**Kick-off memo: tabletop companion robot with a screen face**

Older people who live alone want something that talks with them, listens, and notices when they come home. A care charity will place such robots in living rooms and bedrooms. We need a small robot with a face on a screen, a head that turns to the speaker, and two arms that gesture.

**Volume and cost:** 50 a year. Works cost up to €900 each; all tooling together up to €3,000. We are a small prototype and electronics workshop with two fitters.

**Size:** at rest, at most 340 mm high, 200 wide and 150 deep; at most 1.5 kg. It shares a crowded shelf with cups and pill boxes, so what touches the shelf must fit an 80 mm circle.

**Face:** visible picture at least 90 × 55 mm.

**Movement:** the head turns at least 50° each way, reaching either side from the middle within a second. The arms swing at least 70° forward and 15° back from hanging.

**Handling**
- It stands on a 10° slope with its arms in any position.
- It bears a hand leaning on the middle of its head, 50 N straight down.
- People will turn the head and arms by hand. With the body held, 30 N at an arm's tip or the head's side, along the movement, breaks nothing, and the part finds its place again.
- One control cuts all power. Pressing it squarely with 8 N must not topple the robot.

**Supply:** our stock 12 V, 4 A adapter, plug 5.5 × 2.5 mm. Draw at most 23 W. A reversed adapter, or one of up to 20 V, does no damage.

**Sound:** speech is understood 4 m away in a quiet room.

**Service:** motors, boards and screen come out with hand tools, without breaking a glued joint.

---

**A big face on a small foot**

The picture sets the head. A 4.3 inch panel shows about 95 × 54 mm and just misses the height. A 5 inch panel shows 108 × 65 mm and has a 121 × 76 mm outline, so the head becomes 148 mm wide. The foot must stay inside 80 mm. I choose an egg-shaped body, 136 mm across at its widest, that narrows to 71 mm at the shelf. Its rubber ring, the real tipping edge, is 65 mm across. Going out to 80 mm would stand better; I give that up for the shape.

So stability needs weight low down. I estimate 1.1 kg in all, centred 122 mm up and 2 mm forward. With the arms hanging it tips at atan(30.5/122) = 14°. Raising both arms moves about 60 g some 37 mm forward, and leaves about 13°. Without a weight in the base the centre rises to about 160 mm, and the raised arms bring the limit down to between 9 and 10°, which fails. A steel disc of 66 × 11 mm adds 285 g just above the foot.

**What passes through the neck**

The computer could sit in the body, where its mass does less harm. But display and camera use flat cables 16 mm wide, which would have to cross a turning joint. I put the computer in the head, behind the display. It weighs about 30 g, so this raises the centre of mass by only 5 mm. Now one 4 mm cable with nine cores crosses the neck. It is tied at both ends, with 85 mm between the ties to take the twist.

The simplest neck puts the head straight on a servo's shaft. It leaves no way for the cable, and it fails under the leaning hand. A 50 N hand can stand about 39 mm off the axis before the robot tips, which gives 50 × 0.039 = 1.95 N m. At the 4.3 mm root of a servo spline, bored for its M2 screw, that is about 260 MPa, which bends a brass shaft or comes close to it. Instead a hollow acetal spindle, 15 mm outside and 10 mm inside, runs in two 6802 bearings with centres 11.5 mm apart. The same moment gives 7 MPa in the spindle and 170 N on each bearing.

The servo stands 24 mm behind the axis and drives through two 30-tooth gears of module 0.8. Starting a 0.4 kg head to 90°/s in 0.1 s takes about 0.02 N m; the servo gives 0.06 N m steadily and 0.18 N m at stall. At stall the teeth carry 0.18/0.012 = 15 N. The bearings sit in an aluminium tower that slides 0.5 mm each way between the frame's legs. The fitter sets the mesh with a 0.1 mm shim and locks four M3 screws. Sintered nylon can then carry the tower without close fits, and the head keeps 0.5° of play.

**Arms that somebody will pull**

An arm of about 30 g with its centre 38 mm out needs 0.011 N m, so the same servo serves all three joints. Its slip clutch lies ahead of the output shaft and its potentiometer, so a part turned by hand still knows its angle and returns. A servo held for half a second goes limp.

Mounting the arm on the servo's spline would be cheap. But 30 N at the tip, 104 mm out, against a stop at 13 mm radius puts 240 N on the stop and, less the hand's 30 N, 210 N sideways on the shaft. So each arm gets an aluminium hub in a plastic bush in the front shell, where 210 N over 10 × 7 mm is 3 MPa on average, and more at the outer edge. A lever on the hub's inner end carries two steel pins that straddle the servo's own horn and pass torque only. They slide over it as the front shell goes on, and tolerate a servo up to 1 mm off the hub's axis. The price is 1.1° of play, or 2 mm at the tip.

The axes rise outward by 17°, square to the sloping shoulder, so the arm's dished root covers its hole through the whole swing. A lug on the arm meets the shell 5° beyond each limit. The head has its own stops at 65°: a bar on the spindle against two ribs on the tower.

**Fifty a year**

There are fifteen nylon shapes. Even at €5,000 for a simple mould, they would need €75,000, or €300 a robot over five years, and the tooling limit is €3,000. I sinter them in PA12, and fill and paint what shows. That allows undercuts, snap hooks and bosses without sliders, but asks for walls of about 2 mm, blunt edges, 0.2 mm where faces slip together, and openings that let the powder out. Cheeks and side caps are each one shape used on both sides.

The domed face is smoked acrylic, formed hot in one hollow tool. It needs 4° of draft and a trimmed rim, which is bonded into the bezel. Gears and spindle are turned acetal; tower, hubs and levers are machined aluminium, because their fits matter. The ballast is sawn bar. Gaskets, microphone boots and foot ring are cut from sheet.

The frame is one sintered piece: an upright spine, two side ribs, legs for the tower, and an eye at the back for a cord to the wall. At the top of the speaker's window a 50 N hand acts 12.5 mm ahead of the ribs' middle. There the two ribs alone, 2.5 × 15 mm each, see about 4 MPa.

**Power, sound and leads**

Bought in are the servos, computer, display, camera, speaker, switch, bearings and bushes. The inlet board has a self-resetting fuse and a transistor that blocks a reversed supply. Two converters rated for 24 V feed logic and servos. The rocker switch cuts everything. It sits 52 mm up the back and faces 15° upward, so that part of the push holds the robot down: it bears about 12 N, or 11 N with the arms raised.

The 40 mm speaker plays backward through a grille from a closed box of about 55 cm³. Servo leads run along the frame to keyed plugs. The switch's plug has a wider pitch than the supply's, so the two can't be swapped.

**Building and opening it**

Ballast and base go on the frame first, then servos, boards and speaker. Spindle, tower and gear are stacked on the head shell at the bench, and the head slides in between the legs. The link cable is threaded before its contacts enter their plug. The face follows as one unit, then the side caps. The front shell slides on with the arms hanging, and the back shell slides over the frame's eye and closes it with four screws. For service the cord is untied from the eye; the back comes off first, then the front. The head leaves by the tower's four screws once the cable is freed.

**Check against the brief**

- Size: met at rest, 305 × 176 × 144 mm with the eye at the back. Mass: met on estimate, 1.1 kg. Foot: met; the ring that touches the shelf is 65 mm.
- Picture: met; the mask leaves 101 mm at its narrowest, and 65 mm of height.
- Movement: met; head 60° each way, with 50° in about 0.7 s; arms 80° forward and 20° back.
- Slope: 13° at worst by estimate; to be tested.
- Leaning hand: spindle, bearings and ribs hold by the sums above: 7 MPa where acetal yields at about 60, 170 N where a 6802 bears about 800 N at rest, and 4 MPa where sintered PA12 breaks at about 45. The 1.8 mm crown sees about 20 MPa as a flat strip with fixed ends; crown and frame legs are to be tested. Beyond 39 mm off centre the robot tips.
- Hand on arm or head: stops reckoned at about 12 MPa in the shell and 13 MPa on the neck's bar; to be tested. A part returns by its potentiometer, but once its servo has gone limp it needs its pulses back; the microcontroller's rule for that must be settled before release.
- Switch: met on the estimated mass for a square push. A level poke tips it at about 6 N.
- Supply: not shown yet for reversed and 20 V adapters. Socket and converters are rated for 24 V; fuse and transistor, its gate included, must still be chosen to stand 20 V either way round. Draw: met by control. Left alone, the loads would reach 5.1 × 2.15 + 5 × 2.4 = 23 W with all servos stalled at a peak of sound, and 23/0.85 = 27 W with converter losses, for the half second that a stall lasts. So the interface board's microcontroller starts the servos one after another, the neck's first, and mutes the amplifier, which takes up to 1.25 A, while they draw over 1.2 A together. At 85% converter efficiency that leaves (5.1 × 2.15 + 5 × 1.2)/0.85 = 20 W with sound and (5.1 × 0.9 + 5 × 2.4)/0.85 = 20 W without; speech drops out briefly when hands hold two servos.
- Speech at 4 m: to be tested.
- Service: met; only screws, snaps, plugs and ties are undone.
- Cost: not costed, so both limits stay open; parts, sintering, painting and fitters' hours must be priced against €900, and the forming tool against €3,000, before release. Sintering, shared shapes, one servo type and a single forming tool serve it.

The main weakness is the narrow foot: a sideways push of about 1 N at the crown topples the robot. It could fall off the shelf onto somebody, so the frame has an eye that comes out through the back shell, 122 mm up, for a cord to the wall. A 3 mm cord and a screw hook go into the box. Whoever places the robot ties the cord slack enough to let the robot tip but short enough to keep its foot on the shelf. A sideways pull of 50 N, over four times the robot's weight, puts 50 × 40.5/167 = 12 MPa in the eye's root, which is 10 mm square. A fall into the cord is to be tested.

design.py (build123d, millimetres) builds the pieces and their assembly, and ends with product, the parts list, where each made piece names the folder of its shop programs. Its other words: bodies: what moves as one, the first standing still; joins: how the copies of a body hold; joints: a tree, each at 0 in the pose drawn; holds_by: the pair that keeps a setting, or hand, or load; couples: gears, screws, belts and cables; cables: drawn only; order: each copy with the way it comes from, and how far; show: about six seconds of the product at work; in_place: wound, tied or threaded where it sits; yearly: how many are made in a year; spec: the ratings, loads, sizes and flows of such a product; drives: what moves each axis; tools: tool points with their payload. Part 1 of 3:

FILE: design.py
"""A tabletop companion robot: a turning head with a screen face, and two swinging flippers."""

import functools
import math
from bisect import bisect
from itertools import accumulate

from build123d import *


# ---------------------------------------------------------------- general
WALL = 2  # sintered shells
FIT = 0.2  # between sintered faces that slip together
SEAM = 0.1  # between covers that butt
BOND_LINE = 0.1  # under the lens's rim
LEAD_IN = 0.4
FAR = 200  # reach of cutting bodies
UP, DOWN = (Align.CENTER, Align.CENTER, Align.MIN), (Align.CENTER, Align.CENTER, Align.MAX)
PILOT = {1.7: 1.3, 2: 1.6, 2.2: 1.7, 2.9: 2.3}  # thread-forming screw: its hole in nylon
CLEAR = {2: 2.3, 2.2: 2.5, 2.5: 2.7, 2.9: 3.2, 3: 3.4}  # screw: its clearance hole
INSERT_D, INSERT_L = 4, 4  # heat-set insert M3
TAP_DRILL, TAP_RUN_OUT = 2.5, 1.5  # M3
COUNTERSINK_D = 6.72  # ISO 10642 M3
PCB_T, PCB_CORNER, PCB_HOLE = 1.6, 2, 2.7

# ---------------------------------------------------------------- body
EGG = [(35.6, 0.8), (39, 2.2), (44.3, 7), (50.6, 18), (58.7, 40), (65.4, 70), (68, 100), (65.9, 130), (58.8, 152), (48.9, 167), (35.2, 176), (14, 181.3)]  # radius, height
BACK_Y, BACK_TOP, BACK_CORNER, BACK_SEAM = 26, 160, 14, 0.3  # parting of the back shell
NECK_TONGUE, BASE_TONGUE, BASE_TONGUE_TOP = 42, 72, 20  # the back shell fills the slots that the chassis enters by
LAP, LAP_T, LAP_Z = 4, 1.4, (24, 130)  # lap joint
SHELL_SCREWS = [(side * x, z) for x, z in ((43, 52), (48, 108)) for side in (1, -1)]
POST_D, POST_FLOOR, POST_BORE, BOSS_D, BOSS_L = 9, 3, 6.2, 8, 14
VENT_W, VENT_CORNER, VENT_PITCH = 2.5, 0.8, 5.5  # all slots
SWITCH_Y, SWITCH_Z, SWITCH_LEAN = 55.5, 52, 15
INLET_HOLE, INLET_VENT_X = 12, 16

CHEST = Plane((0, -61.4, 146), x_dir=(1, 0, 0), z_dir=(0, -math.cos(math.radians(22)), math.sin(math.radians(22))))
CHEST_TOP, CHEST_SHOULDER, CHEST_FLANK, CHEST_WING = (0, 30), (30, 34.2), (36.8, 20.5), (41, 1.6)  # across, up
CHEST_NOTCH, CHEST_TAB, CHEST_BOTTOM = (25, -2.5), (22.6, -23.7), (0, -25)
CHEST_CORNER, CHEST_PROUD, CHEST_EDGE = 7, 0.8, 0.6
CHEST_HOOK_X, CHEST_HOOK_V, CHEST_LEDGE = 25.5, (5, 17), 19
HOOK_W, HOOK_TAPER = 7, 0.05  # snap hooks
CHEST_HOOK = (1.1, 0.6, 2.8, 90)  # thickness, barb, length of the tip, and the catch's angle from the pull; it is let go from inside
CHEST_HOOK_ROOM = 0.25  # between its square catch and the ledge
CAP_HOOK = (1.8, 0.8, 3.4, 50)  # 20 to 40 N lifts a side cap off
PRY_NOTCH = (1.2, 8)

SPEAKER_Y, SPEAKER_Z, SPEAKER_FLANGE, SPEAKER_RIM = 56.5, 92, 0.8, 2  # its flange behind the back shell's grille, and the top of its card ring
SPEAKER_BOX, SPEAKER_BOX_CORNER, SPEAKER_BOX_WALL, SPEAKER_BOSS_L = (56, 48), 6, 1.6, 11  # closed, 55 cm3 behind the cone
BOX_SCREWS, BOX_PILOT, BOX_PILOT_H = [(-24, 0), (24, 0)], (38, 34, 6), 1.2  # it sits in a window of the spine
BOX_LEAD, BOX_LEAD_D = (-12, -20), 2.8  # across and deep in its floor; the hole is sealed round the leads
GRILLE_D, GRILLE_SLOTS, GRILLE_GAP = 36, 6, 0.3  # open by half of the cone's area
FOAM_T, FOAM_SQUEEZED = 1.5, 1  # gaskets

BASE_D, BASE_RIM_D, FOOT_T, BASE_T, BASE_RIM_T = 66, 70, 1, 3.5, 1.2
FOOT_D, FOOT_BORE = 65, 55
BALLAST_D, BALLAST_T, BALLAST_BORE = 66, 11, 10
BASE_SCREWS = [(-20, 0), (20, 0)]
FRAME_SCREWS = [(x, y) for x in (-16, 16) for y in (-13, 13)]
BALLAST_Z = FOOT_T + BASE_T
FRAME_Z = BALLAST_Z + BALLAST_T

# ---------------------------------------------------------------- frame
SPINE_Y, SPINE_T, SPINE_W, SPINE_TOP = 20, 3, 70, 121  # the upright plate that carries boards and speaker
SPINE_BACK = SPINE_Y + SPINE_T
RIB_T, RIB_FOOT, RIB_TOP, SHELF_T = 2.5, 32, 13, 4  # its two side ribs, and the shelves that tie them to the legs
SEAT_T, SEAT_FOOT_Z, DECK_X, DECK_BACK = 6, 119, 23, 30.5  # the three servo seats
LEG_X, LEG_Y, LEG_KNEE_Z = (14, 17.6), (-24, -19.5, 19.5, 17.4), 152  # the two legs that hold the neck tower
TIE_D, TIE_W, TIE_T, TIE_POST = 9, 2.5, 1, 4  # cable ties round the link cable
HARNESS_Y, HARNESS_Z = -12, 116  # where that cable is tied to the frame
EYE_Y, EYE_Z, EYE_W, EYE_BORE, EYE_ROOM = 71, 117, 10, 5, 0.5  # for a cord to the wall; it stands out through the back shell, between speaker box and neck servo

# ---------------------------------------------------------------- boards and plugs
COMPUTER_L, COMPUTER_W, COMPUTER_T, COMPUTER_HOLES = 65, 56, 1.4, (58, 49)
COMPUTER_Z, COMPUTER_LIFT = -4, 7  # in the head, on the display's carrier
COMPUTER_CHIP, COMPUTER_HEADER, COMPUTER_DISPLAY, COMPUTER_CAMERA = (5.5, -3), (0, -24.5), (28.5, 0), (-12.5, 16.5)  # places on it
COMPUTER_CHIP_H = 2
HEADER_PITCH, HEADER_WAYS, HEADER_FOOT = 2.54, 20, 2.5  # its two-row header
HEADER_PIN, HEADER_PIN_L, HEADER_PLUG_H = 0.64, 6, 9
INTERFACE_L, INTERFACE_W, INTERFACE_HOLES = 62, 54, (54, 46)
INTERFACE_Z, INTERFACE_LIFT = 75, 5
INLET_L, INLET_W, INLET_HOLES = 40, 23, [(-16, 7.5), (16, 7.5)]
INLET_Y, INLET_Z = 35.5, 27
JACK_Y, JACK_SLOT = 2.8, (3, 1)  # the barrel socket's centre terminal on that board, and its slots
CONNECTORS = {  # JST series and ways: pitch; the socket's length, width and height; height with its plug
    "VH3": (7.92, 11.8, 8.5, 9.4, 16.5),  # B2P3-VH, three ways without the middle pin: a two-way plug meets one pin at most
    "VH2": (3.96, 7.9, 8.5, 9.4, 16.5), "XH2": (2.5, 7.4, 5.8, 7, 9.8), "XH3": (2.5, 9.9, 5.8, 7, 9.8), "XH9": (2.5, 24.9, 5.8, 7, 9.8), "PH5": (2, 11.9, 4.5, 6, 8)}
POWER_PIN_HOLE, POWER_PIN_Y = 1.7, 0.55  # JST VH pins
INTERFACE_SOCKETS = {"J1": ("VH2", -16, -19.5), "J2": ("XH9", 7.5, -21.5), "J3": ("XH3", 0, 22), "J4": ("XH3", 15, 22), "J5": ("XH3", -15, 22), "J6": ("XH2", 25.5, 6)}
INLET_SOCKETS = {"J2": ("VH2", -13, -4), "J3": ("VH3", 13, -4)}
MIC_SOCKETS = {"J1": ("PH5", 0, 1)}
VIDEO_SOCKET, VIDEO_SLOT, RIBBON_T = (22, 2.6, 5.5), (16.1, 0.4, 3.5), 0.3  # latching socket for a 15-way flat cable of 1 mm pitch, 16 wide
FLAG = (3.6, 12, 8.5)  # insulated receptacle on a 4.8 mm tab
PLUG_GRIP = 0.04  # plugs hold by friction

# ---------------------------------------------------------------- micro servo, along its output shaft from the underside of its ears
SERVO_L, SERVO_W, SERVO_UP, SERVO_DOWN = 22.8, 12.2, 6.8, 15.9  # case
SERVO_EARS, SERVO_EAR_T, SERVO_HOLE_PITCH = 32.3, 2.5, 27.8
SERVO_AXIS, SERVO_COLLAR_D, SERVO_COLLAR_H = 6.1, 11.6, 4
SPLINE_D, SPLINE_H, SPLINE_TEETH = 4.8, 3, 21
OUTPUT_GEAR_D, OUTPUT_GEAR_T, SERVO_COVER_T = 8, 1, 1.2  # the last gear keeps the shaft in the case
SPLINE_GROOVE, SPLINE_GROOVE_W = 0.24, 0.3
HORN_REACH, HORN_W, HORN_TAPER, HORN_T, HORN_HUB = 18, 5.3, 4, 1.5, 7.2  # the servo's own single arm: width at the axis, and degrees a flank
HORN_SOCKET, HORN_WEB = 2.5, 1.2  # on the spline, and under the centre screw; the same in the drive gear
SERVO_MID = SERVO_AXIS - SERVO_L / 2
SERVO_HOLES = [(SERVO_MID + side * SERVO_HOLE_PITCH / 2, 0) for side in (-1, 1)]
SERVO_LEAD = (SERVO_AXIS, 0, 4 - SERVO_DOWN)
SPLINE_TOP = SERVO_UP + SERVO_COLLAR_H + SPLINE_H
HORN_Z, HORN_TOP = SPLINE_TOP - HORN_SOCKET, SPLINE_TOP + HORN_WEB

# ---------------------------------------------------------------- neck
HEAD_RANGE, HEAD_STOP = 60, 65  # degrees each way
MODULE, TEETH, GEAR_W, BACKLASH = 0.8, 30, 6, 0.05  # both gears; together they leave the head 0.5 degrees of play
GEAR_Z, GEAR_HUB_D, GEAR_HUB_H, GEAR_WELL = 155, 17.5, 2.5, 6
GEAR_CENTRES, GEAR_D = MODULE * TEETH, MODULE * (TEETH + 2)
BEARING_BORE, BEARING_D, BEARING_W, BEARING_INNER = 15, 24, 5, 17.9  # 6802
BEARING_SEAT, BEARING_GAP = 23.99, 6.5  # 24 M7
LOWER_BEARING_Z = GEAR_Z + GEAR_W + GEAR_HUB_H
UPPER_BEARING_Z = LOWER_BEARING_Z + BEARING_W + BEARING_GAP
SPINDLE_SEAT_Z = UPPER_BEARING_Z + BEARING_W
TOWER_D, TOWER_SHOULDER, TOWER_TOP = 35, 22, 182.4
TOWER_FOOT_D, TOWER_FOOT_H, TOWER_FLAT_H = 44, 7.5, 8  # its two flats lie between the frame's legs, and their steps stand on them
TOWER_SCREW_Y, TOWER_THREAD = 14, 7.5
MESH_TRAVEL = 0.5  # the tower slides this far each way, and is locked with a 0.1 shim between the teeth
LEG_TOP, TOWER_SCREW_Z = LOWER_BEARING_Z + TOWER_FLAT_H, LOWER_BEARING_Z + TOWER_FLAT_H / 2
SPINDLE_D, SPINDLE_BORE, SPINDLE_SHOULDER = 14.99, 10, 17.5
SPINDLE_END_Z, SPINDLE_FLAT = 152, 6.6
GEAR_PRESS, GEAR_CORNER = 0.05, 1.5  # the neck gear is pressed on, so that its flat has no play; its bore's corners are relieved
GEAR_BORE, GEAR_FLAT = SPINDLE_D - GEAR_PRESS, SPINDLE_FLAT - GEAR_PRESS / 2
FLANGE_D, FLANGE_T, FLANGE_Z, FLANGE_CIRCLE = 42, 4, 183, 32
CIRCLIP_GROOVE, CIRCLIP_SLOT, CIRCLIP_T = 14.3, 1.1, 1  # DIN 471, 15 mm shaft
STOP_BAR_L, STOP_BAR_W, STOP_BAR_FILLET, STOP_ROOM = 31, 6, 4, 0.5  # under the flange; with the tower's two ribs it bears 4.5 N m
STOP_BAR_Z = SPINDLE_SEAT_Z + STOP_ROOM
STOP_RIB_X = STOP_BAR_W / 2 / math.cos(math.radians(HEAD_STOP))  # where a rib's two flanks would meet
HEAD_PEG = (FLANGE_CIRCLE / 2, 0)  # clocks the head on the flange
NECK_SERVO_Z = GEAR_Z - HORN_Z

# ---------------------------------------------------------------- shoulders and flippers
SHOULDER_X, SHOULDER_Z = 63.4, 140
SHOULDER_TILT = 17  # the axis stands square to the shoulder's slope
FLIPPER_BACK, FLIPPER_FORWARD, FLIPPER_OVERRUN = 20, 80, 5
FLIPPER = [  # height and inner and outer face, from the shoulder; half width
    (-103.7, 16.1, 17.3, 1.8), (-102.5, 14.3, 18.8, 7.7), (-98, 11.8, 20.5, 12.9), (-88, 10.9, 22.5, 15.7), (-70, 11.2, 24.5, 16.2), (-50, 10.2, 24.7, 16.3),
    (-30, 4.3, 21.5, 17.9), (-12, -5.2, 14.6, 20.8), (2, -13.2, 6, 22), (13, -18.4, -1.6, 20), (20, -18.5, -6.4, 13.4), (23.5, -15, -11, 3)]
FLIPPER_ROUND = [(1, 0), (0.9, 0.51), (0.55, 0.88), (0, 1)]  # a quarter of the section
FLIPPER_HOLLOW = (-94, -36)
PANEL_LINE = [(14, -110), (15, -96), (16, -75), (15.8, -57), (11.7, -33), (3, -15)]  # joint of shell and panel: out, height
PANEL_PEGS, PEG_D, PEG_BOSS = (-76, -54), 3, 6
PANEL_TOP, PANEL_TOP_R = -20.3, 56  # the panel's upper end is square, 1 thick, and butts on a step of the shell
ROOT_R, ROOT_GAP, ROOT_LEAN = 104, 0.9, 0.8  # the root is dished to clear the body at every angle; the dish leans in at the top
ROOT_RIM = 22  # from the shoulder's axis to the root's blunt upper rim
BUSH_BORE, BUSH_D, BUSH_L, BUSH_FLANGE, BUSH_FLANGE_T, BUSH_SUNK = 10, 12, 7, 18, 1, 6.7
BUSH_SEAT, BUSH_PROUD = 12.3, 0.5  # bonded in a seat as sintered; its end stands proud as the inner thrust face
SHOULDER_SERVO = 40.5  # ears below the skin
HUB_D, HUB_SEAT_D, HUB_CHAMFER, HUB_PLAY = 9.95, 7.98, 0.3, 0.1  # collar and lever stand this far off the bush's two ends, which take all thrust
COLLAR_D, COLLAR_T, COLLAR_FLAT = 15, 3, 6  # the flipper is screwed down on it
NOTCH_FLAT, NOTCH_W = 3.4, 3.4  # for the lever's set screw
LEVER_L, LEVER_W, LEVER_T, LEVER_BORE, LEVER_SCREW_L = 26, 17, 6, 8, 5
PIN_D, PIN_L, PIN_HOLE, PIN_R, PIN_PLAY = 3, 16, 2.98, 13, 0.12  # two pins straddle the horn, and pass it torque alone; their play takes up the servo's offset from the hub
PIN_Y = HORN_W / 2 - PIN_R * math.tan(math.radians(HORN_TAPER)) + (PIN_D / 2 + PIN_PLAY) / math.cos(math.radians(HORN_TAPER))
HUB_L = LEVER_T + BUSH_L + 2 * HUB_PLAY + COLLAR_T
HUB_SUNK = BUSH_SUNK - BUSH_FLANGE_T - HUB_PLAY - COLLAR_T  # its outer end, under the skin
HUB_Z = SHOULDER_SERVO - HUB_SUNK - HUB_L  # its inner end, from the servo's ears
ROOT_BOSS_D, ROOT_BOSS_SUNK, ROOT_ROOM = 19, 4.8, 0.6
STOP_LUG_R, STOP_LUG_HALF = 16, 20  # radius and half angle; it bears 50 N at the flipper's tip

# ---------------------------------------------------------------- head, from its centre
HEAD_Z = 243.2
HEAD_WALL = 1.8  # rear shell and side caps, kept light
HEAD_SIDE = [(72.3, 0), (71.7, 15), (70.1, 29), (67.5, 41), (64.9, 47), (60.8, 51.5), (53, 55)]  # a quarter of the section: across, up
FRONT_ROUND = HEAD_SIDE + [(40, 57.2), (20, 60.4), (0, 61.6)]
REAR_ROUND = HEAD_SIDE + [(40, 57), (20, 58.8), (0, 59.3)]
BEAD_FRONT, BEAD_BACK = -35.6, -34.4
HEAD_FRONT = [(BEAD_BACK, 72.3, 61.6), (-42, 71.8, 61.5), (-47, 69.2, 60.6), (-51, 66, 56.4), (-54, 61.7, 50), (-56, 58, 38)]  # y, half width, half height
HEAD_REAR = [(BEAD_BACK, 72.3, 59.3), (5, 74, 59.6), (37, 74, 59), (43.5, 73.2, 58.2), (46, 69.5, 54.5)]
CAP_X, CHEEK_X = 52.5, 58.4  # where side cap and cheek begin
FACE_SIDE_R, FACE_TOP_R = 234, 200
LENS_W, LENS_H, LENS_CORNER, LENS_EDGE, LENS_T, LENS_DRAFT = 112.6, 117.4, 7, 5, 1.8, 4
LENS_SEAT, LENS_CROWN, LENS_R = -44, -64, 172  # y of its rim and its crown; radius seen from above
BEZEL_LIP = 0.5  # radius on the bezel's lip round the lens
LENS_BOW = [(0, 0), (25, 0.85), (42, 3), (52, 5.8), (62, 10.5)]  # height, fall from the crown
DISPLAY_L, DISPLAY_W, DISPLAY_T, DISPLAY_Z, DISPLAY_ACTIVE = 121, 76, 5, -6.5, (108, 65)  # 5 inch panel
DISPLAY_BOARD, DISPLAY_SOCKET = (70, 48), (0, -4)
MASK_BACK = LENS_SEAT + WALL
DISPLAY_Y = MASK_BACK + FOAM_SQUEEZED
CARRIER_Y, CARRIER_T, CARRIER_L = DISPLAY_Y + DISPLAY_T, 2.5, 98
CARRIER_SCREWS = [(side * 43, z) for z in (36, -48.3) for side in (1, -1)]
CAMERA_Z, CAMERA_BOARD, CAMERA_HOLES, CAMERA_LIFT, CAMERA_HOLE_D = 44.5, (25, 24), (21, 12.5), 3, 8
CAMERA_T, CAMERA_BODY, CAMERA_SOCKET = 1, 8.5, -CAMERA_HOLES[1] / 2  # its socket lies between the screws
FACE_SCREW_X, FACE_SCREW_Z, FACE_LUG_T, SMALL_BOSS = 65.6, 20, 2.5, 5.2
SIDE_WINDOW_Y, SIDE_WINDOW, CAP_HOOK_Y, CAP_NOTCH = 5, (62, 84), (-10, 20), 2
HEAD_VENT_L, HEAD_VENT_Z, HEAD_VENTS = 60, 30, 4  # air for the computer, in low and out high
NECK_PAD_D, NECK_PAD_T = 48, 5
MIC_L, MIC_W, MIC_PITCH, MIC_HOLES, MIC_Y, MIC_Z, MIC_PORT = 72, 12, 60, 44, -16, -44.5, 2
BOOT_D, BOOT_T, BOOT_SEAT = 6, 1.5, 1.2
HEAD_TIE_Y, HEAD_TIE_Z = 4, -44
FLANGE_TOP = FLANGE_Z + FLANGE_T - HEAD_Z

# ---------------------------------------------------------------- loudspeaker
SPEAKER_W = 40  # frame's width, both ways
SPEAKER_DEEP = 18  # depth behind the flange
SPEAKER_CUT = 37  # cut-out
SPEAKER_PITCH = 33  # between the screw holes, both ways
SPEAKER_HOLE = 3.2  # screw hole
SPEAKER_TRAY = 8  # basket depth
SPEAKER_MAG = 30  # magnet diameter
SPEAKER_MAG_T = 6  # magnet thickness
SPEAKER_MAG_ID = 14  # magnet's hole
SPEAKER_PLATE = 2  # thickness of each steel plate at the magnet

# ---------------------------------------------------------------- rocker switch
SWITCH_L = 21  # rim length, in front of the panel
SWITCH_W = 15  # rim width
SWITCH_RIM = 2  # rim thickness
SWITCH_CUT_L = 19.2  # cut-out length
SWITCH_CUT_W = 13  # cut-out width
SWITCH_PANEL_MIN = 0.8  # thinnest panel
SWITCH_PANEL_MAX = 2.5  # thickest panel
SWITCH_DEPTH = 12.5  # body depth behind the panel's front, without the tabs
SWITCH_TILT = 10  # tilt of the rocker to either side
SWITCH_TAB_W = 4.8  # width of the push-on tabs
SWITCH_TAB_L = 7.5  # length of the tabs
SWITCH_TABS = [[0, 0], [7, 0]]  # tabs' places, x and y

# ---------------------------------------------------------------- barrel socket for a 5.5 x 2.5 plug
JACK_PIN = 2.45  # centre pin
JACK_MOUTH = 6.4  # opening for the plug
JACK_WIDE = 9  # body width
JACK_HIGH = 11  # height of the front block
JACK_BLOCK = 3.5  # length of the front block
JACK_LEN = 14.5  # body length
JACK_FRONT = 13.7  # from the origin to the front face
JACK_AXIS = 6.5  # the plug's axis above the board
JACK_DEEP = 9.5  # depth that the plug enters
JACK_SLEEVE = 6  # from the origin forward to the sleeve's terminal
JACK_SIDE = [4.7, 3]  # the switch's terminal: sideways, forward
JACK_TAB = [2.4, 0.4, 3.5]  # terminals: width, thickness, length below the board


# ================================================================ places
def shoulder(side):
    """The shoulder's axis, z outward and x forward, on the skin; side 1 is the robot's left."""
    tilt = math.radians(SHOULDER_TILT)
    return Plane((side * SHOULDER_X, 0, SHOULDER_Z), x_dir=(0, -1, 0), z_dir=(side * math.cos(tilt), 0, math.sin(tilt)))


def facing_front(y, z=0, x=0):
    return Plane((x, y, z), x_dir=(1, 0, 0), z_dir=(0, -1, 0))


def facing_back(y, z=0, x=0):
    return Plane((x, y, z), x_dir=(-1, 0, 0), z_dir=(0, 1, 0))


def grid(pitch_x, pitch_y):
    return [(x * pitch_x / 2, y * pitch_y / 2) for x in (-1, 1) for y in (-1, 1)]


def ring_of(count, circle, start=0):
    return [(circle / 2 * math.cos(a), circle / 2 * math.sin(a)) for a in (math.radians(start + 360 * k / count) for k in range(count))]


OVER = Rot(180, 0, 0)
ROOT = Plane((0, 0, 0), shoulder(1).x_dir, shoulder(1).z_dir)  # the shoulder's axis in the left flipper
SPEAKER = facing_back(SPEAKER_Y, SPEAKER_Z).location
SERVOS = [Location((0, GEAR_CENTRES, NECK_SERVO_Z)), *(shoulder(side).offset(-SHOULDER_SERVO).location * Rot(0, 0, 180) for side in (1, -1))]  # neck, left, right
COMPUTER = facing_back(CARRIER_Y + CARRIER_T + COMPUTER_LIFT, COMPUTER_Z).location * Rot(0, 0, 90)  # in the head
INTERFACE = facing_front(SPINE_Y - INTERFACE_LIFT, INTERFACE_Z).location
INLET = Location((0, INLET_Y, INLET_Z))
JACK = Location((0, JACK_Y, PCB_T), 180)  # on the inlet board
SWITCH = facing_back(SWITCH_Y, SWITCH_Z).location * Rot(-SWITCH_LEAN, 0, 0)
FRAME_TIE = Location((0, HARNESS_Y, HARNESS_Z))
HEAD = Location((0, 0, HEAD_Z))
HEAD_TIE = Location((0, HEAD_TIE_Y, HEAD_TIE_Z))  # in the head
MICS = facing_front(MIC_Y, MIC_Z).location  # in the head
DISPLAY = facing_front(CARRIER_Y, DISPLAY_Z).location  # in the head
CAMERA = facing_front(CARRIER_Y + CARRIER_T + CAMERA_LIFT, CAMERA_Z).location  # in the head
CAMERA_SCREWS = [(x, y - CAMERA_HOLES[1] / 2) for x, y in grid(*CAMERA_HOLES)]
MIC_SCREWS = [(-MIC_HOLES / 2, 0), (MIC_HOLES / 2, 0)]
LEVER_PINS = [(-PIN_R, -PIN_Y), (-PIN_R, PIN_Y)]
TOWER_SCREWS = [Plane((side * LEG_X[1], y, TOWER_SCREW_Z), x_dir=(0, 1, 0), z_dir=(side, 0, 0)) for side in (1, -1) for y in (-TOWER_SCREW_Y, TOWER_SCREW_Y)]
GEAR_RELIEFS = [Vector(GEAR_FLAT, side * math.sqrt(GEAR_BORE ** 2 / 4 - GEAR_FLAT ** 2)) - Vector(GEAR_CORNER - 0.1, 0).rotate(Axis.Z, side * math.degrees(math.acos(2 * GEAR_FLAT / GEAR_BORE)) / 2) for side in (1, -1)]
FLANGE_SCREWS = ring_of(4, FLANGE_CIRCLE, 45)
FACE_SCREWS = grid(2 * FACE_SCREW_X, 2 * FACE_SCREW_Z)
HEADER_PLUG = HEAD * COMPUTER * Pos(*COMPUTER_HEADER, COMPUTER_T + HEADER_FOOT)
DISPLAY_MOUTH = Pos(*DISPLAY_SOCKET, -PCB_T - VIDEO_SOCKET[1] / 2) * Rot(-90, 0, 0)  # on the display, facing up
CAMERA_MOUTH = Pos(0, CAMERA_SOCKET, -CAMERA_T - VIDEO_SOCKET[2]) * OVER  # on the camera
COMPUTER_MOUTHS = [Location((*place, COMPUTER_T + VIDEO_SOCKET[2]), 90) for place in (COMPUTER_DISPLAY, COMPUTER_CAMERA)]  # on the computer
FLAGS = [SWITCH * Location((*tab, -SWITCH_DEPTH - 0.5), 180) for tab in SWITCH_TABS]
SOCKETS = {  # kind and place of each socket on the three boards
    (board, ref): (kind, place * Pos(x, y, PCB_T))
    for board, place, sockets in (("interface", INTERFACE, INTERFACE_SOCKETS), ("inlet", INLET, INLET_SOCKETS), ("mics", HEAD * MICS, MIC_SOCKETS))
    for ref, (kind, x, y) in sockets.items()}


def sockets_of(kind):
    return [place for each, place in SOCKETS.values() if each == kind]


# ================================================================ sculpted bodies that the covers are cut from
def block(x=(-FAR, FAR), y=(-FAR, FAR), z=(-FAR, FAR)):
    (x0, x1), (y0, y1), (z0, z1) = sorted(x), sorted(y), sorted(z)
    return Solid.make_box(x1 - x0, y1 - y0, z1 - z0, Plane((x0, y0, z0)))


def even(rows, count):
    """Rows at even steps, on curves that pass through the given ones and never overshoot them."""
    steps = [math.hypot(b[0] - a[0], max(abs(v - u) for u, v in zip(a[1:], b[1:]))) for a, b in zip(rows, rows[1:])]
    rates = [[(v - u) / h for u, v in zip(a, b)] for a, b, h in zip(rows, rows[1:], steps)]
    slopes = [rates[0], *([2 * p * q / (p + q) if p * q > 0 else 0 for p, q in zip(a, b)] for a, b in zip(rates, rates[1:])), rates[-1]]
    starts, out = [0, *accumulate(steps)], []
    for i in range(count):
        s = starts[-1] * i / (count - 1)
        k = min(bisect(starts, s), len(steps)) - 1
        t, h = (s - starts[k]) / steps[k], steps[k]
        out.append([(1 + 2 * t) * (1 - t) ** 2 * a + t * (1 - t) ** 2 * h * p + t * t * (3 - 2 * t) * b + t * t * (t - 1) * h * q
                    for a, b, p, q in zip(rows[k], rows[k + 1], slopes[k], slopes[k + 1])])
    return out


def section(quarter, half_x, half_y, plane):
    """A closed curve, symmetric both ways, through a quarter's points, stretched to these half sizes. It starts at -x."""
    half = [(-x, y) for x, y in quarter] + quarter[-2::-1]
    points = half + [(x, -y) for x, y in half[-2:0:-1]]
    run = [0, *accumulate(math.dist(a, b) for a, b in zip(points, points[1:] + points[:1]))]
    placed = [plane.from_local_coords((x * half_x / quarter[0][0], y * half_y / quarter[-1][1])) for x, y in points]
    return Wire([Edge.make_spline(placed, periodic=True, parameters=[s / run[-1] for s in run])])


@functools.cache
def egg(inset=0):
    """The body's outer shape, or what lies so far under it."""
    skin = Edge.make_spline([Vector(0, r, z) for r, z in EGG])
    points = [skin @ t + (skin % t).rotate(Axis.X, 90) * inset for t in (k / 48 for k in range(49))]
    with BuildPart() as body:
        with BuildSketch(Plane.YZ):
            with BuildLine():
                curve = Spline([(p.Y, p.Z) for p in points])
                Polyline(curve @ 1, (0, points[-1].Z), (0, points[0].Z), curve @ 0)
            make_face()
        revolve(axis=Axis.Z)
    return body.part.rotate(Axis.Z, 125)


@functools.cache
def head_front(inset=0):
    return Solid.make_loft([section(FRONT_ROUND, w - inset, h - inset, facing_front(y + inset)) for y, w, h in even(HEAD_FRONT, 12)])


@functools.cache
def head_rear(inset=0):
    return Solid.make_loft([section(REAR_ROUND, w - inset, h - inset, facing_front(y - inset)) for y, w, h in even(HEAD_REAR, 30)])


def head_prism(inset, y0, y1):
    """The rear shell's section at the seam, carried straight from y0 back to y1."""
    _, w, h = HEAD_REAR[0]
    return Solid.extrude(Face(section(REAR_ROUND, w - inset, h - inset, facing_front(y0))), (0, y1 - y0, 0))


def flipper_loft(rows):
    return Solid.make_loft([section(FLIPPER_ROUND, (x1 - x0) / 2, half, Plane(((x0 + x1) / 2, 0, z))) for z, x0, x1, half in rows])


@functools.cache
def flipper_body():
    """The left flipper about its shoulder, hollow, with its root dished."""
    rows = even(FLIPPER, 40)
    room = [(z, x0 + WALL, x1 - WALL, half - 1.3 * WALL) for z, x0, x1, half in rows if FLIPPER_HOLLOW[0] < z < FLIPPER_HOLLOW[1]]
    with BuildPart() as flipper:
        add(flipper_loft(rows))
        add(flipper_loft(room), mode=Mode.SUBTRACT)
        with Locations(ROOT.z_dir * ROOT_GAP - ROOT.z_dir.rotate(Axis.Y, -ROOT_LEAN) * ROOT_R):
            Sphere(ROOT_R, rotation=(0, 0, 180), mode=Mode.SUBTRACT)
        with BuildSketch(ROOT):
            add(sector(2 * ROOT_RIM, 180, 360))
            Circle(ROOT_RIM, mode=Mode.SUBTRACT)
        extrude(amount=ROOT_RIM, both=True, mode=Mode.SUBTRACT)
    return flipper.part


def panel_side(gap=0):
    """All that lies on the body's side of the flipper's joint."""
    line = [(x - gap, z) for x, z in PANEL_LINE[:-1]] + [(PANEL_LINE[-1][0] - gap, PANEL_LINE[-1][1] - gap)]
    with BuildPart() as side:
        with BuildSketch(Plane.XZ):
            with BuildLine():
                Spline(line)
                Polyline(line[-1], (-30, line[-1][1]), (-30, line[0][1]), line[0])
            make_face()
        extrude(amount=30, both=True)
        with Locations(Plane((0, 0, PANEL_TOP + PANEL_TOP_R), z_dir=(1, 0, 0))):
            Cylinder(PANEL_TOP_R + gap, FAR, mode=Mode.SUBTRACT)
    return side.part


def back_side(gap=0):
    """All that belongs to the back shell."""
    with BuildPart() as side:
        with BuildSketch(Plane.YZ):
            with Locations((BACK_Y + gap, BACK_TOP - gap)):
                RectangleRounded(FAR, FAR, BACK_CORNER - gap, align=(Align.MIN, Align.MAX))
        extrude(amount=FAR / 2, both=True)
        add(block((gap - NECK_TONGUE / 2, NECK_TONGUE / 2 - gap), (gap, FAR), (BACK_TOP - BACK_CORNER, FAR)))
        add(block((gap - BASE_TONGUE / 2, BASE_TONGUE / 2 - gap), (gap, FAR), (-10, BASE_TONGUE_TOP - gap)))
    return side.part


@functools.cache
def body_wall():
    with BuildPart() as wall:
        add(egg())
        add(egg(WALL), mode=Mode.SUBTRACT)
        Cylinder(BASE_D / 2 + FIT, 2 * BALLAST_Z, mode=Mode.SUBTRACT)
        with Locations((0, 0, TOWER_TOP)):
            Cylinder(TOWER_D / 2 + MESH_TRAVEL + FIT, 20, mode=Mode.SUBTRACT)
    return wall.part


def chest_prism(grow=0):
    """The chest plate's T, carried through the wall."""
    left = lambda p: (-p[0], p[1])
    with BuildPart() as prism:
        with BuildSketch(CHEST.offset(-22)) as outline:
            with BuildLine():
                ThreePointArc(left(CHEST_SHOULDER), CHEST_TOP, CHEST_SHOULDER)
                ThreePointArc(left(CHEST_TAB), CHEST_BOTTOM, CHEST_TAB)
                for side in (tuple, left):
                    ThreePointArc(side(CHEST_SHOULDER), side(CHEST_FLANK), side(CHEST_WING))
                    Polyline(side(CHEST_WING), side(CHEST_NOTCH), side(CHEST_TAB))
            make_face()
            fillet(outline.vertices(), CHEST_CORNER)
            if grow:
                offset(amount=grow)
        extrude(amount=30, dir=CHEST.z_dir)
    return prism.part


def face_outline(inset=0):
    """The lens's rim: four arcs with round corners."""
    with BuildSketch() as outline:
        Rectangle(LENS_W + 10, LENS_H + 10)
        for side in (1, -1):
            with Locations((side * (LENS_W / 2 - FACE_SIDE_R), 0)):
                Circle(FACE_SIDE_R - inset, mode=Mode.INTERSECT)
            with Locations((0, side * (LENS_H / 2 - FACE_TOP_R))):
                Circle(FACE_TOP_R - inset, mode=Mode.INTERSECT)
        fillet([v for v in outline.vertices() if min(abs(v.X), abs(v.Y)) > 1], LENS_CORNER - inset)
    return outline.sketch


def face_window():
    with BuildSketch() as window:
        add(face_outline(LENS_T + 0.7))
        with Locations((0, DISPLAY_Z)):
            Rectangle(DISPLAY_L, DISPLAY_ACTIVE[1] + 1, mode=Mode.INTERSECT)
    return window.sketch


def lens_body(inset=0, skirt=0):
    """The lens's outer or inner shape, from its rim (or a skirt's length behind it) to its crown."""
    spare, axis_y = 8, LENS_CROWN + LENS_R
    bow = [(LENS_CROWN + inset + fall, z) for z, fall in [(-z, fall) for z, fall in LENS_BOW[:0:-1]] + LENS_BOW]
    with BuildPart() as barrel:
        with BuildSketch(Plane.YZ):
            with BuildLine():
                Spline(bow)
                Polyline(bow[-1], (axis_y, bow[-1][1]), (axis_y, bow[0][1]), bow[0])
            make_face()
        revolve(axis=Axis((0, axis_y, 0), (0, 0, 1)))
    with BuildPart() as lens:
        with BuildSketch(facing_front(LENS_SEAT + spare)):
            add(face_outline(inset - spare * math.tan(math.radians(LENS_DRAFT))))
        extrude(amount=LENS_SEAT + spare - LENS_CROWN + 1, taper=LENS_DRAFT)
        add(barrel.part.rotate(Axis((0, axis_y, 0), (0, 0, 1)), 180), mode=Mode.INTERSECT)
        fillet(lens.faces().filter_by(GeomType.REVOLUTION).edges(), LENS_EDGE - inset)
        split(bisect_by=facing_front(LENS_SEAT + skirt))
    return lens.part


def cheek_side(gap=0):
    """All that belongs to the cheek at +x."""
    with BuildPart() as side:
        add(block((0, FAR / 2), (-FAR / 2, BEAD_FRONT), (-FAR / 2, FAR / 2)))
        with Locations(facing_front(0, x=CHEEK_X - FACE_SIDE_R).rotated((0, 180, 0))):
            Cylinder(FACE_SIDE_R + gap, 2 * FAR, mode=Mode.SUBTRACT)
    return side.part


def display_tray(grow, y0, y1):
    with BuildPart() as tray:
        with BuildSketch(facing_front(y1, DISPLAY_Z)):
            RectangleRounded(DISPLAY_L + 2 * grow, DISPLAY_W + 2 * grow, 1.5 + grow)
        extrude(amount=y1 - y0)
    return tray.part


def hook(length, thick, barb, tip, ramp):
    """A tapered snap hook that stands on +z; the barb points to +x, the tip to -z, and its ramp meets the edge at (FIT, 0)."""
    slope = 1 / math.tan(math.radians(ramp))
    with BuildPart() as arm:
        with BuildSketch(Plane.XZ):
            Polygon((0, length), (-thick - HOOK_TAPER * length, length), (-thick, -tip), (-FIT, -tip), (barb + FIT, -barb * slope - 0.4), (barb + FIT, -barb * slope), (0, FIT * slope),
                    align=None)
        extrude(amount=HOOK_W / 2, both=True)
    return arm.part


def tie_post(length):
    """A half-round trough along z, on the +y side of the bundle that a cable tie binds to it; its lip keeps the tie on."""
    with BuildPart() as post:
        with BuildSketch(Plane.XZ):
            inner, outer, end = TIE_D / 2 - 1.5, TIE_D / 2, TIE_W / 2 + FIT
            Polygon((inner, -length), (outer, -length), (outer, end), (outer + 0.8, end), (outer + 0.8, end + 1.2), (inner, end + 1.2), align=None)
        revolve(axis=Axis.Z, revolution_arc=180)
    return post.part


def sector(radius, start, end):
    with BuildSketch() as slice_:
        with BuildLine():
            arc = CenterArc((0, 0), radius, start, end - start)
            Polyline(arc @ 1, (0, 0), arc @ 0)
        make_face()
    return slice_.sketch


def spline_points():
    """Round a socket for the servo's spline: a tooth for each of its grooves."""
    r, half = SPLINE_D / 2 + 0.01, SPLINE_GROOVE_W / 2 - 0.01
    return [Vector(p).rotate(Axis.Z, 360 * k / SPLINE_TEETH) for k in range(SPLINE_TEETH) for p in ((r, -half), (r - SPLINE_GROOVE + 0.03, 0), (r, half))]


def gear_outline():
    """Involute teeth, 20 degrees, the first on +x."""
    pitch, angle = GEAR_CENTRES / 2, math.radians(20)
    base, root, involute = pitch * math.cos(angle), pitch - 1.25 * MODULE, lambda a: math.tan(a) - a
    half = lambda r: (math.pi * MODULE / 2 - BACKLASH) / (2 * pitch) + involute(angle) - involute(math.acos(min(base / r, 1)))
    radii = [root, *(base + (GEAR_D / 2 - base) * k / 3 for k in range(4))]
    at = lambda r, a: (r * math.cos(a), r * math.sin(a))
    with BuildSketch() as teeth:
        with BuildLine():
            for middle in (math.tau * k / TEETH for k in range(TEETH)):
                rise, fall = ([at(r, middle + side * half(r)) for r in radii] for side in (-1, 1))
                Spline(rise)
                Line(rise[-1], fall[-1])
                Spline(fall)
                Line(fall[0], at(root, middle + math.tau / TEETH - half(root)))
        make_face()
    return teeth.sketch


# ================================================================ body covers
def make_front_shell():
    """Seamless over the front and both sides."""
    floor = WALL - CHEST_PROUD + 0.05
    with BuildPart() as inside:
        add(chest_prism(FIT + WALL) - egg(floor + WALL))
        with Locations(CHEST):
            with Locations(*[(side * (CHEST_HOOK_X - 0.4), sum(CHEST_HOOK_V) / 2, -CHEST_LEDGE) for side in (1, -1)]):
                Box(6, CHEST_HOOK_V[1] - CHEST_HOOK_V[0] + HOOK_W + 2 * WALL, 20, align=UP)
        with Locations(shoulder(1), shoulder(-1)):
            Cylinder(STOP_LUG_R + ROOT_ROOM + WALL, BUSH_SUNK + WALL, align=DOWN)
            Cylinder(BUSH_FLANGE / 2, BUSH_SUNK + BUSH_L - BUSH_FLANGE_T - BUSH_PROUD, align=DOWN)
        for x, z in SHELL_SCREWS:
            with Locations(facing_back(SPINE_Y, z, x)):
                Cylinder(BOSS_D / 2, BOSS_L, align=DOWN)
            add(block((x, 2 * x), (SPINE_Y - BOSS_L + 1, SPINE_Y - 1), (z - WALL / 2, z + WALL / 2)))
        add((block(y=(BACK_Y - LAP, BACK_Y + LAP), z=LAP_Z) & egg()) - egg(WALL + FIT + LAP_T))
        add(egg(WALL / 2), mode=Mode.INTERSECT)
    with BuildPart() as shell:
        add(body_wall())
        add(inside.part)
        add(back_side() - (egg(WALL + FIT) & block(z=LAP_Z)), mode=Mode.SUBTRACT)
        add(chest_prism(FIT) - egg(floor), mode=Mode.SUBTRACT)
        with Locations(CHEST):  # slots for the chest plate's hooks
            with Locations(*[(side * (CHEST_HOOK_X + FIT - 1.3), v) for side in (1, -1) for v in CHEST_HOOK_V]):
                Box(2.6, HOOK_W + 2 * FIT, 2 * CHEST_LEDGE + 1, mode=Mode.SUBTRACT)
        for side in (1, -1):  # bush seat and the stop lug's track, under the flipper's root
            with Locations(shoulder(side).offset(-BUSH_SUNK)):
                Cylinder(ROOT_BOSS_D / 2 + ROOT_ROOM, 10, align=UP, mode=Mode.SUBTRACT)
                CounterSinkHole(BUSH_SEAT / 2, BUSH_SEAT / 2 + LEAD_IN, BUSH_L, 90)
            spare = FLIPPER_OVERRUN + STOP_LUG_HALF
            with BuildSketch(shoulder(side).offset(-BUSH_SUNK)):
                add(sector(STOP_LUG_R + ROOT_ROOM, *sorted(side * (90 - a) for a in (-FLIPPER_BACK - spare, FLIPPER_FORWARD + spare))))
            extrude(amount=10, dir=shoulder(side).z_dir, mode=Mode.SUBTRACT)
        with Locations(*[facing_back(SPINE_Y, z, x) for x, z in SHELL_SCREWS]):
            CounterSinkHole(PILOT[2.9] / 2, PILOT[2.9] / 2 + LEAD_IN, BOSS_L - 2, 90)
    return shell.part


def make_back_shell():
    """Service cover with the speaker's grille, switch and inlet."""
    with BuildPart() as inside:
        with Locations(*[facing_back(SPINE_BACK, z, x) for x, z in SHELL_SCREWS]):
            Cylinder(POST_D / 2, 40, align=UP)
        with Locations(SWITCH * Pos(0, 0, -WALL)):
            Box(SWITCH_L + 2 + 2 * WALL, SWITCH_W + 2 + 2 * WALL, 20, align=UP)
        with BuildSketch(Plane(SPEAKER).offset(SPEAKER_RIM + GRILLE_GAP)):  # collar that leads the sound to the grille
            Circle(GRILLE_D / 2 + WALL)
            Circle(GRILLE_D / 2 + FIT, mode=Mode.SUBTRACT)
        extrude(amount=20)
        add(egg(WALL / 2), mode=Mode.INTERSECT)
    with BuildPart() as shell:
        add(body_wall())
        add(back_side(BACK_SEAM), mode=Mode.INTERSECT)
        add(inside.part)
        with Locations(*[facing_back(SPINE_BACK + POST_FLOOR, z, x) for x, z in SHELL_SCREWS]):
            Cylinder(POST_BORE / 2, 40, align=UP, mode=Mode.SUBTRACT)
            Cylinder(CLEAR[2.9] / 2, POST_FLOOR, align=DOWN, mode=Mode.SUBTRACT)
        with BuildSketch(Plane(SWITCH)):
            RectangleRounded(SWITCH_L + 2, SWITCH_W + 2, 2)
        extrude(amount=20, mode=Mode.SUBTRACT)
        with Locations(SWITCH):
            Box(SWITCH_CUT_L + FIT, SWITCH_CUT_W, 2 * WALL + 1, mode=Mode.SUBTRACT)
        with BuildSketch(Plane(SPEAKER)):  # grille
            with GridLocations(0, VENT_PITCH, 1, GRILLE_SLOTS):
                Rectangle(GRILLE_D + 1, VENT_W)
            Circle(GRILLE_D / 2, mode=Mode.INTERSECT)
        extrude(amount=20, mode=Mode.SUBTRACT)
        with BuildSketch(facing_back(BACK_Y + 20, INLET_Z + PCB_T + JACK_AXIS)):  # the inlet, with air slots beside it
            Circle(INLET_HOLE / 2)
            with Locations((0, -VENT_PITCH / 2)):
                with GridLocations(2 * INLET_VENT_X, VENT_PITCH, 2, 3):
                    RectangleRounded(INLET_HOLE, VENT_W, VENT_CORNER)
        extrude(amount=30, mode=Mode.SUBTRACT)
        add(block((-EYE_W / 2 - EYE_ROOM, EYE_W / 2 + EYE_ROOM), (BACK_Y, FAR), (EYE_Z - EYE_ROOM, EYE_Z + EYE_W + EYE_ROOM)), mode=Mode.SUBTRACT)  # way for the frame's eye
    return shell.part


def make_chest_plate():
    with BuildPart() as skin:
        add((chest_prism() & egg(-CHEST_PROUD)) - egg(WALL - CHEST_PROUD))
        fillet(skin.faces().sort_by(SortBy.AREA)[-1].edges(), CHEST_EDGE)
    with BuildPart() as plate:
        with Locations(CHEST):  # hooks
            with Locations(*[Location((side * CHEST_HOOK_X, v, -CHEST_LEDGE - CHEST_HOOK_ROOM), 90 - 90 * side) for side in (1, -1) for v in CHEST_HOOK_V]):
                add(hook(CHEST_LEDGE, *CHEST_HOOK))
        add(egg(), mode=Mode.INTERSECT)
        add(skin.part)
    return plate.part


# ================================================================ flippers
def make_left_flipper():
    with BuildPart() as shell:
        add(flipper_body())
        add(panel_side(), mode=Mode.SUBTRACT)
        for z in PANEL_PEGS:  # sockets for the panel's pegs
            with Locations(Plane((17, 0, z), z_dir=(1, 0, 0))):
                Cylinder(PEG_BOSS / 2, 6.1, align=UP)
                Cylinder(PEG_D / 2 + FIT, 4.5, align=UP, mode=Mode.SUBTRACT)
        with BuildSketch(ROOT.offset(-ROOT_BOSS_SUNK)):  # boss and stop lug
            Circle(ROOT_BOSS_D / 2)
            add(sector(STOP_LUG_R, 90 - STOP_LUG_HALF, 90 + STOP_LUG_HALF))
        extrude(amount=ROOT_BOSS_SUNK + 1.5, dir=ROOT.z_dir)
        with BuildSketch(ROOT.offset(-ROOT_BOSS_SUNK)):  # seat for the hub's collar, with its flat at the rear
            Circle(COLLAR_D / 2 + FIT)
            with Locations((-COLLAR_FLAT - FIT, 0)):
                Rectangle(2 * COLLAR_D, 2 * COLLAR_D, align=(Align.MIN, Align.CENTER), mode=Mode.INTERSECT)
        extrude(amount=ROOT_BOSS_SUNK - HUB_SUNK, dir=ROOT.z_dir, mode=Mode.SUBTRACT)
        with Locations(ROOT.offset(-ROOT_BOSS_SUNK)):
            Cone(COLLAR_D / 2 + FIT + LEAD_IN, COLLAR_FLAT, COLLAR_D / 2 + FIT + LEAD_IN - COLLAR_FLAT - 1, align=UP, mode=Mode.SUBTRACT)
        with Locations(ROOT.offset(-HUB_SUNK)):  # for the insert
            Cylinder(INSERT_D / 2, INSERT_L + 1, align=UP, mode=Mode.SUBTRACT)
    return shell.part


def make_right_flipper():
    return mirror(make_left_flipper(), Plane.YZ)


def make_left_panel():
    with BuildPart() as panel:
        add(flipper_body())
        add(panel_side(0.05), mode=Mode.INTERSECT)
        with Locations(*[Plane((12, 0, z), z_dir=(1, 0, 0)) for z in PANEL_PEGS]):
            Cylinder(PEG_D / 2, 8.5, align=UP)
        chamfer(panel.edges().filter_by(GeomType.CIRCLE).group_by(Axis.X)[-1], LEAD_IN)
    return panel.part


def make_right_panel():
    return mirror(make_left_panel(), Plane.YZ)


# ================================================================ head covers
def make_face_lens():
    """Formed from smoked sheet; the display behind it draws the eyes and the smile."""
    with BuildPart() as lens:
        add(lens_body())
        add(lens_body(LENS_T, 1), mode=Mode.SUBTRACT)
    return lens.part

def make_bezel():
    """The rim round the lens; its flange shows as the bead behind the cheeks."""
    room = HEAD_WALL + FIT + LAP_T
    with BuildPart() as bezel:
        add(head_front())
        with Locations(Rot(0, 0, 0), Rot(0, 180, 0)):
            add(cheek_side(), mode=Mode.SUBTRACT)
        add(display_tray(0.3 + LAP_T, LENS_SEAT, BEAD_FRONT))
        add(head_prism(HEAD_WALL + FIT, BEAD_BACK, BEAD_BACK + LAP) & block((-36, 36)))  # lap
        add(head_prism(room, MASK_BACK, 0) & block((-CARRIER_L / 2 - 0.5, CARRIER_L / 2 + 0.5)), mode=Mode.SUBTRACT)
        add(display_tray(0.3 + LAP_T, MASK_BACK, CARRIER_Y - 0.5))
        with Locations(*[facing_back(CARRIER_Y, z, x) for x, z in CARRIER_SCREWS]):
            Cylinder(SMALL_BOSS / 2, CARRIER_Y - MASK_BACK, align=DOWN)
            CounterSinkHole(PILOT[2.2] / 2, PILOT[2.2] / 2 + LEAD_IN, CARRIER_Y - MASK_BACK + 0.5, 90)
        add(display_tray(0.3, MASK_BACK, 0), mode=Mode.SUBTRACT)
        with BuildSketch(facing_front(LENS_SEAT + BOND_LINE)):
            add(face_outline(-0.3))
        extrude(amount=30, mode=Mode.SUBTRACT)
        fillet([edge for edge in bezel.edges(Select.NEW) if edge.bounding_box().max.Y < LENS_SEAT], BEZEL_LIP)
        with BuildSketch(facing_front(MASK_BACK)):  # the mask's openings
            add(face_window())
            with Locations((0, CAMERA_Z)):
                Circle(CAMERA_HOLE_D / 2)
        extrude(amount=WALL, mode=Mode.SUBTRACT)
        with Locations(*[facing_back(BEAD_BACK, z, x) for x, z in FACE_SCREWS]):
            Hole(CLEAR[2.2] / 2, WALL)
    return bezel.part


def make_cheek():
    """The same piece on both sides."""
    with BuildPart() as cheek:
        add(head_front())
        add(head_front(WALL), mode=Mode.SUBTRACT)
        add(cheek_side(SEAM), mode=Mode.INTERSECT)
        for z in (-FACE_SCREW_Z, FACE_SCREW_Z):
            add(block((FACE_SCREW_X - SMALL_BOSS / 2, FAR), (-FAR, BEAD_FRONT), (z - SMALL_BOSS / 2, z + SMALL_BOSS / 2)) & head_front(WALL / 2))
            with Locations(facing_back(BEAD_FRONT, z, FACE_SCREW_X)):
                CounterSinkHole(PILOT[2.2] / 2, PILOT[2.2] / 2 + LEAD_IN, 7, 90)
        with Locations(Rot(0, 0, 0), Rot(0, 180, 0)):  # room for the display's tray, either way up
            add(display_tray(0.3 + LAP_T + FIT, LENS_SEAT - FIT, 0), mode=Mode.SUBTRACT)
    return cheek.part


def make_head_shell():
    with BuildPart() as inside:
        with Locations((0, 0, FLANGE_TOP + NECK_PAD_T)):
            Cylinder(NECK_PAD_D / 2, 20, align=DOWN)
        for side in (1, -1):
            add(block((side * (MIC_HOLES / 2 - 3.5), side * (MIC_PITCH / 2 + 5)), (MIC_Y, MIC_Y + 7), (-FAR, MIC_Z + MIC_W / 2 - 1)))
        for x, y in (((WALL / 2 - CAP_X, CAP_X - WALL / 2), (-WALL / 2, WALL / 2)), ((-WALL / 2, WALL / 2), (0, FAR))):  # ribs from the pad to the walls
            add(block(x, y, (-FAR, FLANGE_TOP + NECK_PAD_T)))
        add(head_rear(WALL / 2), mode=Mode.INTERSECT)
    with BuildPart() as shell:
        add(head_rear() & block((-CAP_X, CAP_X)))
        for side in (1, -1):  # laps under the side caps
            add((head_rear(HEAD_WALL + FIT) & block((side * CAP_X, side * (CAP_X + 2.5)), (BEAD_BACK, FAR))) - head_rear(HEAD_WALL + FIT + LAP_T))
        add(head_rear(HEAD_WALL) & block((HEAD_WALL - CAP_X, CAP_X - HEAD_WALL)), mode=Mode.SUBTRACT)
        with BuildSketch(Plane.YZ):  # service windows; the caps hook into their notches, which keep them from sliding
            with Locations((SIDE_WINDOW_Y, 0)):
                RectangleRounded(*SIDE_WINDOW, 8)
            with Locations(*[(y, 0) for y in CAP_HOOK_Y]):
                Rectangle(HOOK_W + 2 * FIT, SIDE_WINDOW[1] + 2 * CAP_NOTCH)
        extrude(amount=FAR / 2, both=True, mode=Mode.SUBTRACT)
        with BuildSketch(facing_back(HEAD_REAR[-1][0] - 2 * WALL)):  # vents
            with Locations((0, -HEAD_VENT_Z), (0, HEAD_VENT_Z)):
                with GridLocations(0, VENT_PITCH, 1, HEAD_VENTS):
                    RectangleRounded(HEAD_VENT_L, VENT_W, VENT_CORNER)
        extrude(amount=3 * WALL, mode=Mode.SUBTRACT)
        add(inside.part)
        for x, z in FACE_SCREWS:  # lugs under the side caps
            side = math.copysign(1, x)
            add(block((side * CAP_X, x + side * SMALL_BOSS / 2), (BEAD_BACK, BEAD_BACK + FACE_LUG_T), (z - 4, z + 4)))
            with BuildSketch(Plane.XY.offset(z)):
                Polygon((side * CAP_X, BEAD_BACK), (x - side * 4, BEAD_BACK), (x - side * 4, BEAD_BACK + FACE_LUG_T), (side * CAP_X, BEAD_BACK + 8), align=None)
            extrude(amount=WALL / 2, both=True)
            with Locations(facing_back(BEAD_BACK + FACE_LUG_T, z, x)):
                Hole(CLEAR[2.2] / 2, FACE_LUG_T)
        with Locations(HEAD_TIE):
            add(tie_post(HEAD_TIE_Z - FLANGE_TOP))
        with Locations(Plane((0, 0, FLANGE_TOP), x_dir=(1, 0, 0), z_dir=(0, 0, -1))):  # seat on the neck flange
            Cylinder(FLANGE_D / 2 + FIT, 10, align=UP, mode=Mode.SUBTRACT)
            CounterSinkHole(SPINDLE_BORE / 2 + FIT, SPINDLE_BORE / 2 + FIT + LEAD_IN, NECK_PAD_T, 90)
            with Locations(*FLANGE_SCREWS):
                CounterBoreHole(CLEAR[3] / 2, INSERT_D / 2, INSERT_L, NECK_PAD_T)
            with Locations(HEAD_PEG):
                Cylinder(PEG_D / 2, PEG_D, align=UP)
        chamfer(shell.edges().filter_by(GeomType.CIRCLE).sort_by_distance((*HEAD_PEG, FLANGE_TOP - PEG_D))[0], LEAD_IN)
        with Locations(MICS):  # boot seats and sound ducts, which open under the chin
            with Locations(*MIC_SCREWS):
                CounterSinkHole(PILOT[2.2] / 2, PILOT[2.2] / 2 + LEAD_IN, 7, 90)
            with Locations((-MIC_PITCH / 2, 0), (MIC_PITCH / 2, 0)):
                CounterBoreHole(MIC_PORT / 2, BOOT_D / 2 + 0.4, BOOT_SEAT, 5.2)
                with Locations(Location((0, 0, -4), (90, 0, 0))):
                    Cylinder(MIC_PORT / 2 - 0.1, 20, align=UP, mode=Mode.SUBTRACT)
    return shell.part


def make_side_cap():
    """The same piece on both sides."""
    with BuildPart() as hooks:
        for side in (1, -1):
            with Locations(*[Plane((CAP_X - HEAD_WALL - 0.05, y, side * (SIDE_WINDOW[1] / 2 + CAP_NOTCH - FIT)), x_dir=(0, 0, side), z_dir=(1, 0, 0)) for y in CAP_HOOK_Y]):
                add(hook(25, *CAP_HOOK))
        add(head_rear(WALL / 2), mode=Mode.INTERSECT)
    with BuildPart() as cap:
        add(head_rear() & block((CAP_X + SEAM, FAR)))
        add(head_rear(HEAD_WALL), mode=Mode.SUBTRACT)
        add(hooks.part)
        with Locations((CAP_X + SEAM, HEAD_REAR[-1][0], 0)):  # for a blade, at the back
            Box(2 * PRY_NOTCH[0], 3 * WALL, PRY_NOTCH[1], mode=Mode.SUBTRACT)
    return cap.part


# ================================================================ base and frame
def make_base_plate():
    with BuildPart() as base:
        Cylinder(BASE_D / 2, BASE_T, align=UP)
        with Locations((0, 0, BASE_T)):
            Cylinder(BASE_RIM_D / 2, BASE_RIM_T, align=DOWN)  # laps over the shells' rim
            Cylinder(BALLAST_BORE / 2 - FIT, 3, align=UP)
        chamfer(base.edges().group_by(Axis.Z)[-1], LEAD_IN)
        with Locations(Plane.XY.rotated((180, 0, 0))):
            with Locations(*BASE_SCREWS):
                CounterSinkHole(CLEAR[3] / 2, COUNTERSINK_D / 2, BASE_T, 90)
            with Locations(*FRAME_SCREWS):
                Hole(POST_BORE / 2, BASE_T)  # the frame screws' heads bear on the ballast
    return base.part


def make_foot_ring():
    with BuildPart() as foot:
        with BuildSketch():
            Circle(FOOT_D / 2)
            Circle(FOOT_BORE / 2, mode=Mode.SUBTRACT)
        extrude(amount=FOOT_T)
    return foot.part


def make_ballast():
    """Offsets the large head on the narrow foot, so that the robot stands on a slope of 10 degrees."""
    with BuildPart() as ballast:
        Cylinder(BALLAST_D / 2, BALLAST_T, align=UP)
        with Locations(Plane.XY.rotated((180, 0, 0))):
            CounterSinkHole(BALLAST_BORE / 2, BALLAST_BORE / 2 + LEAD_IN, BALLAST_T, 90)
            with Locations(*BASE_SCREWS):
                Hole(1.5, BALLAST_T)  # M3
            with Locations(*FRAME_SCREWS):
                Hole(CLEAR[2.9] / 2, BALLAST_T)
    return ballast.part
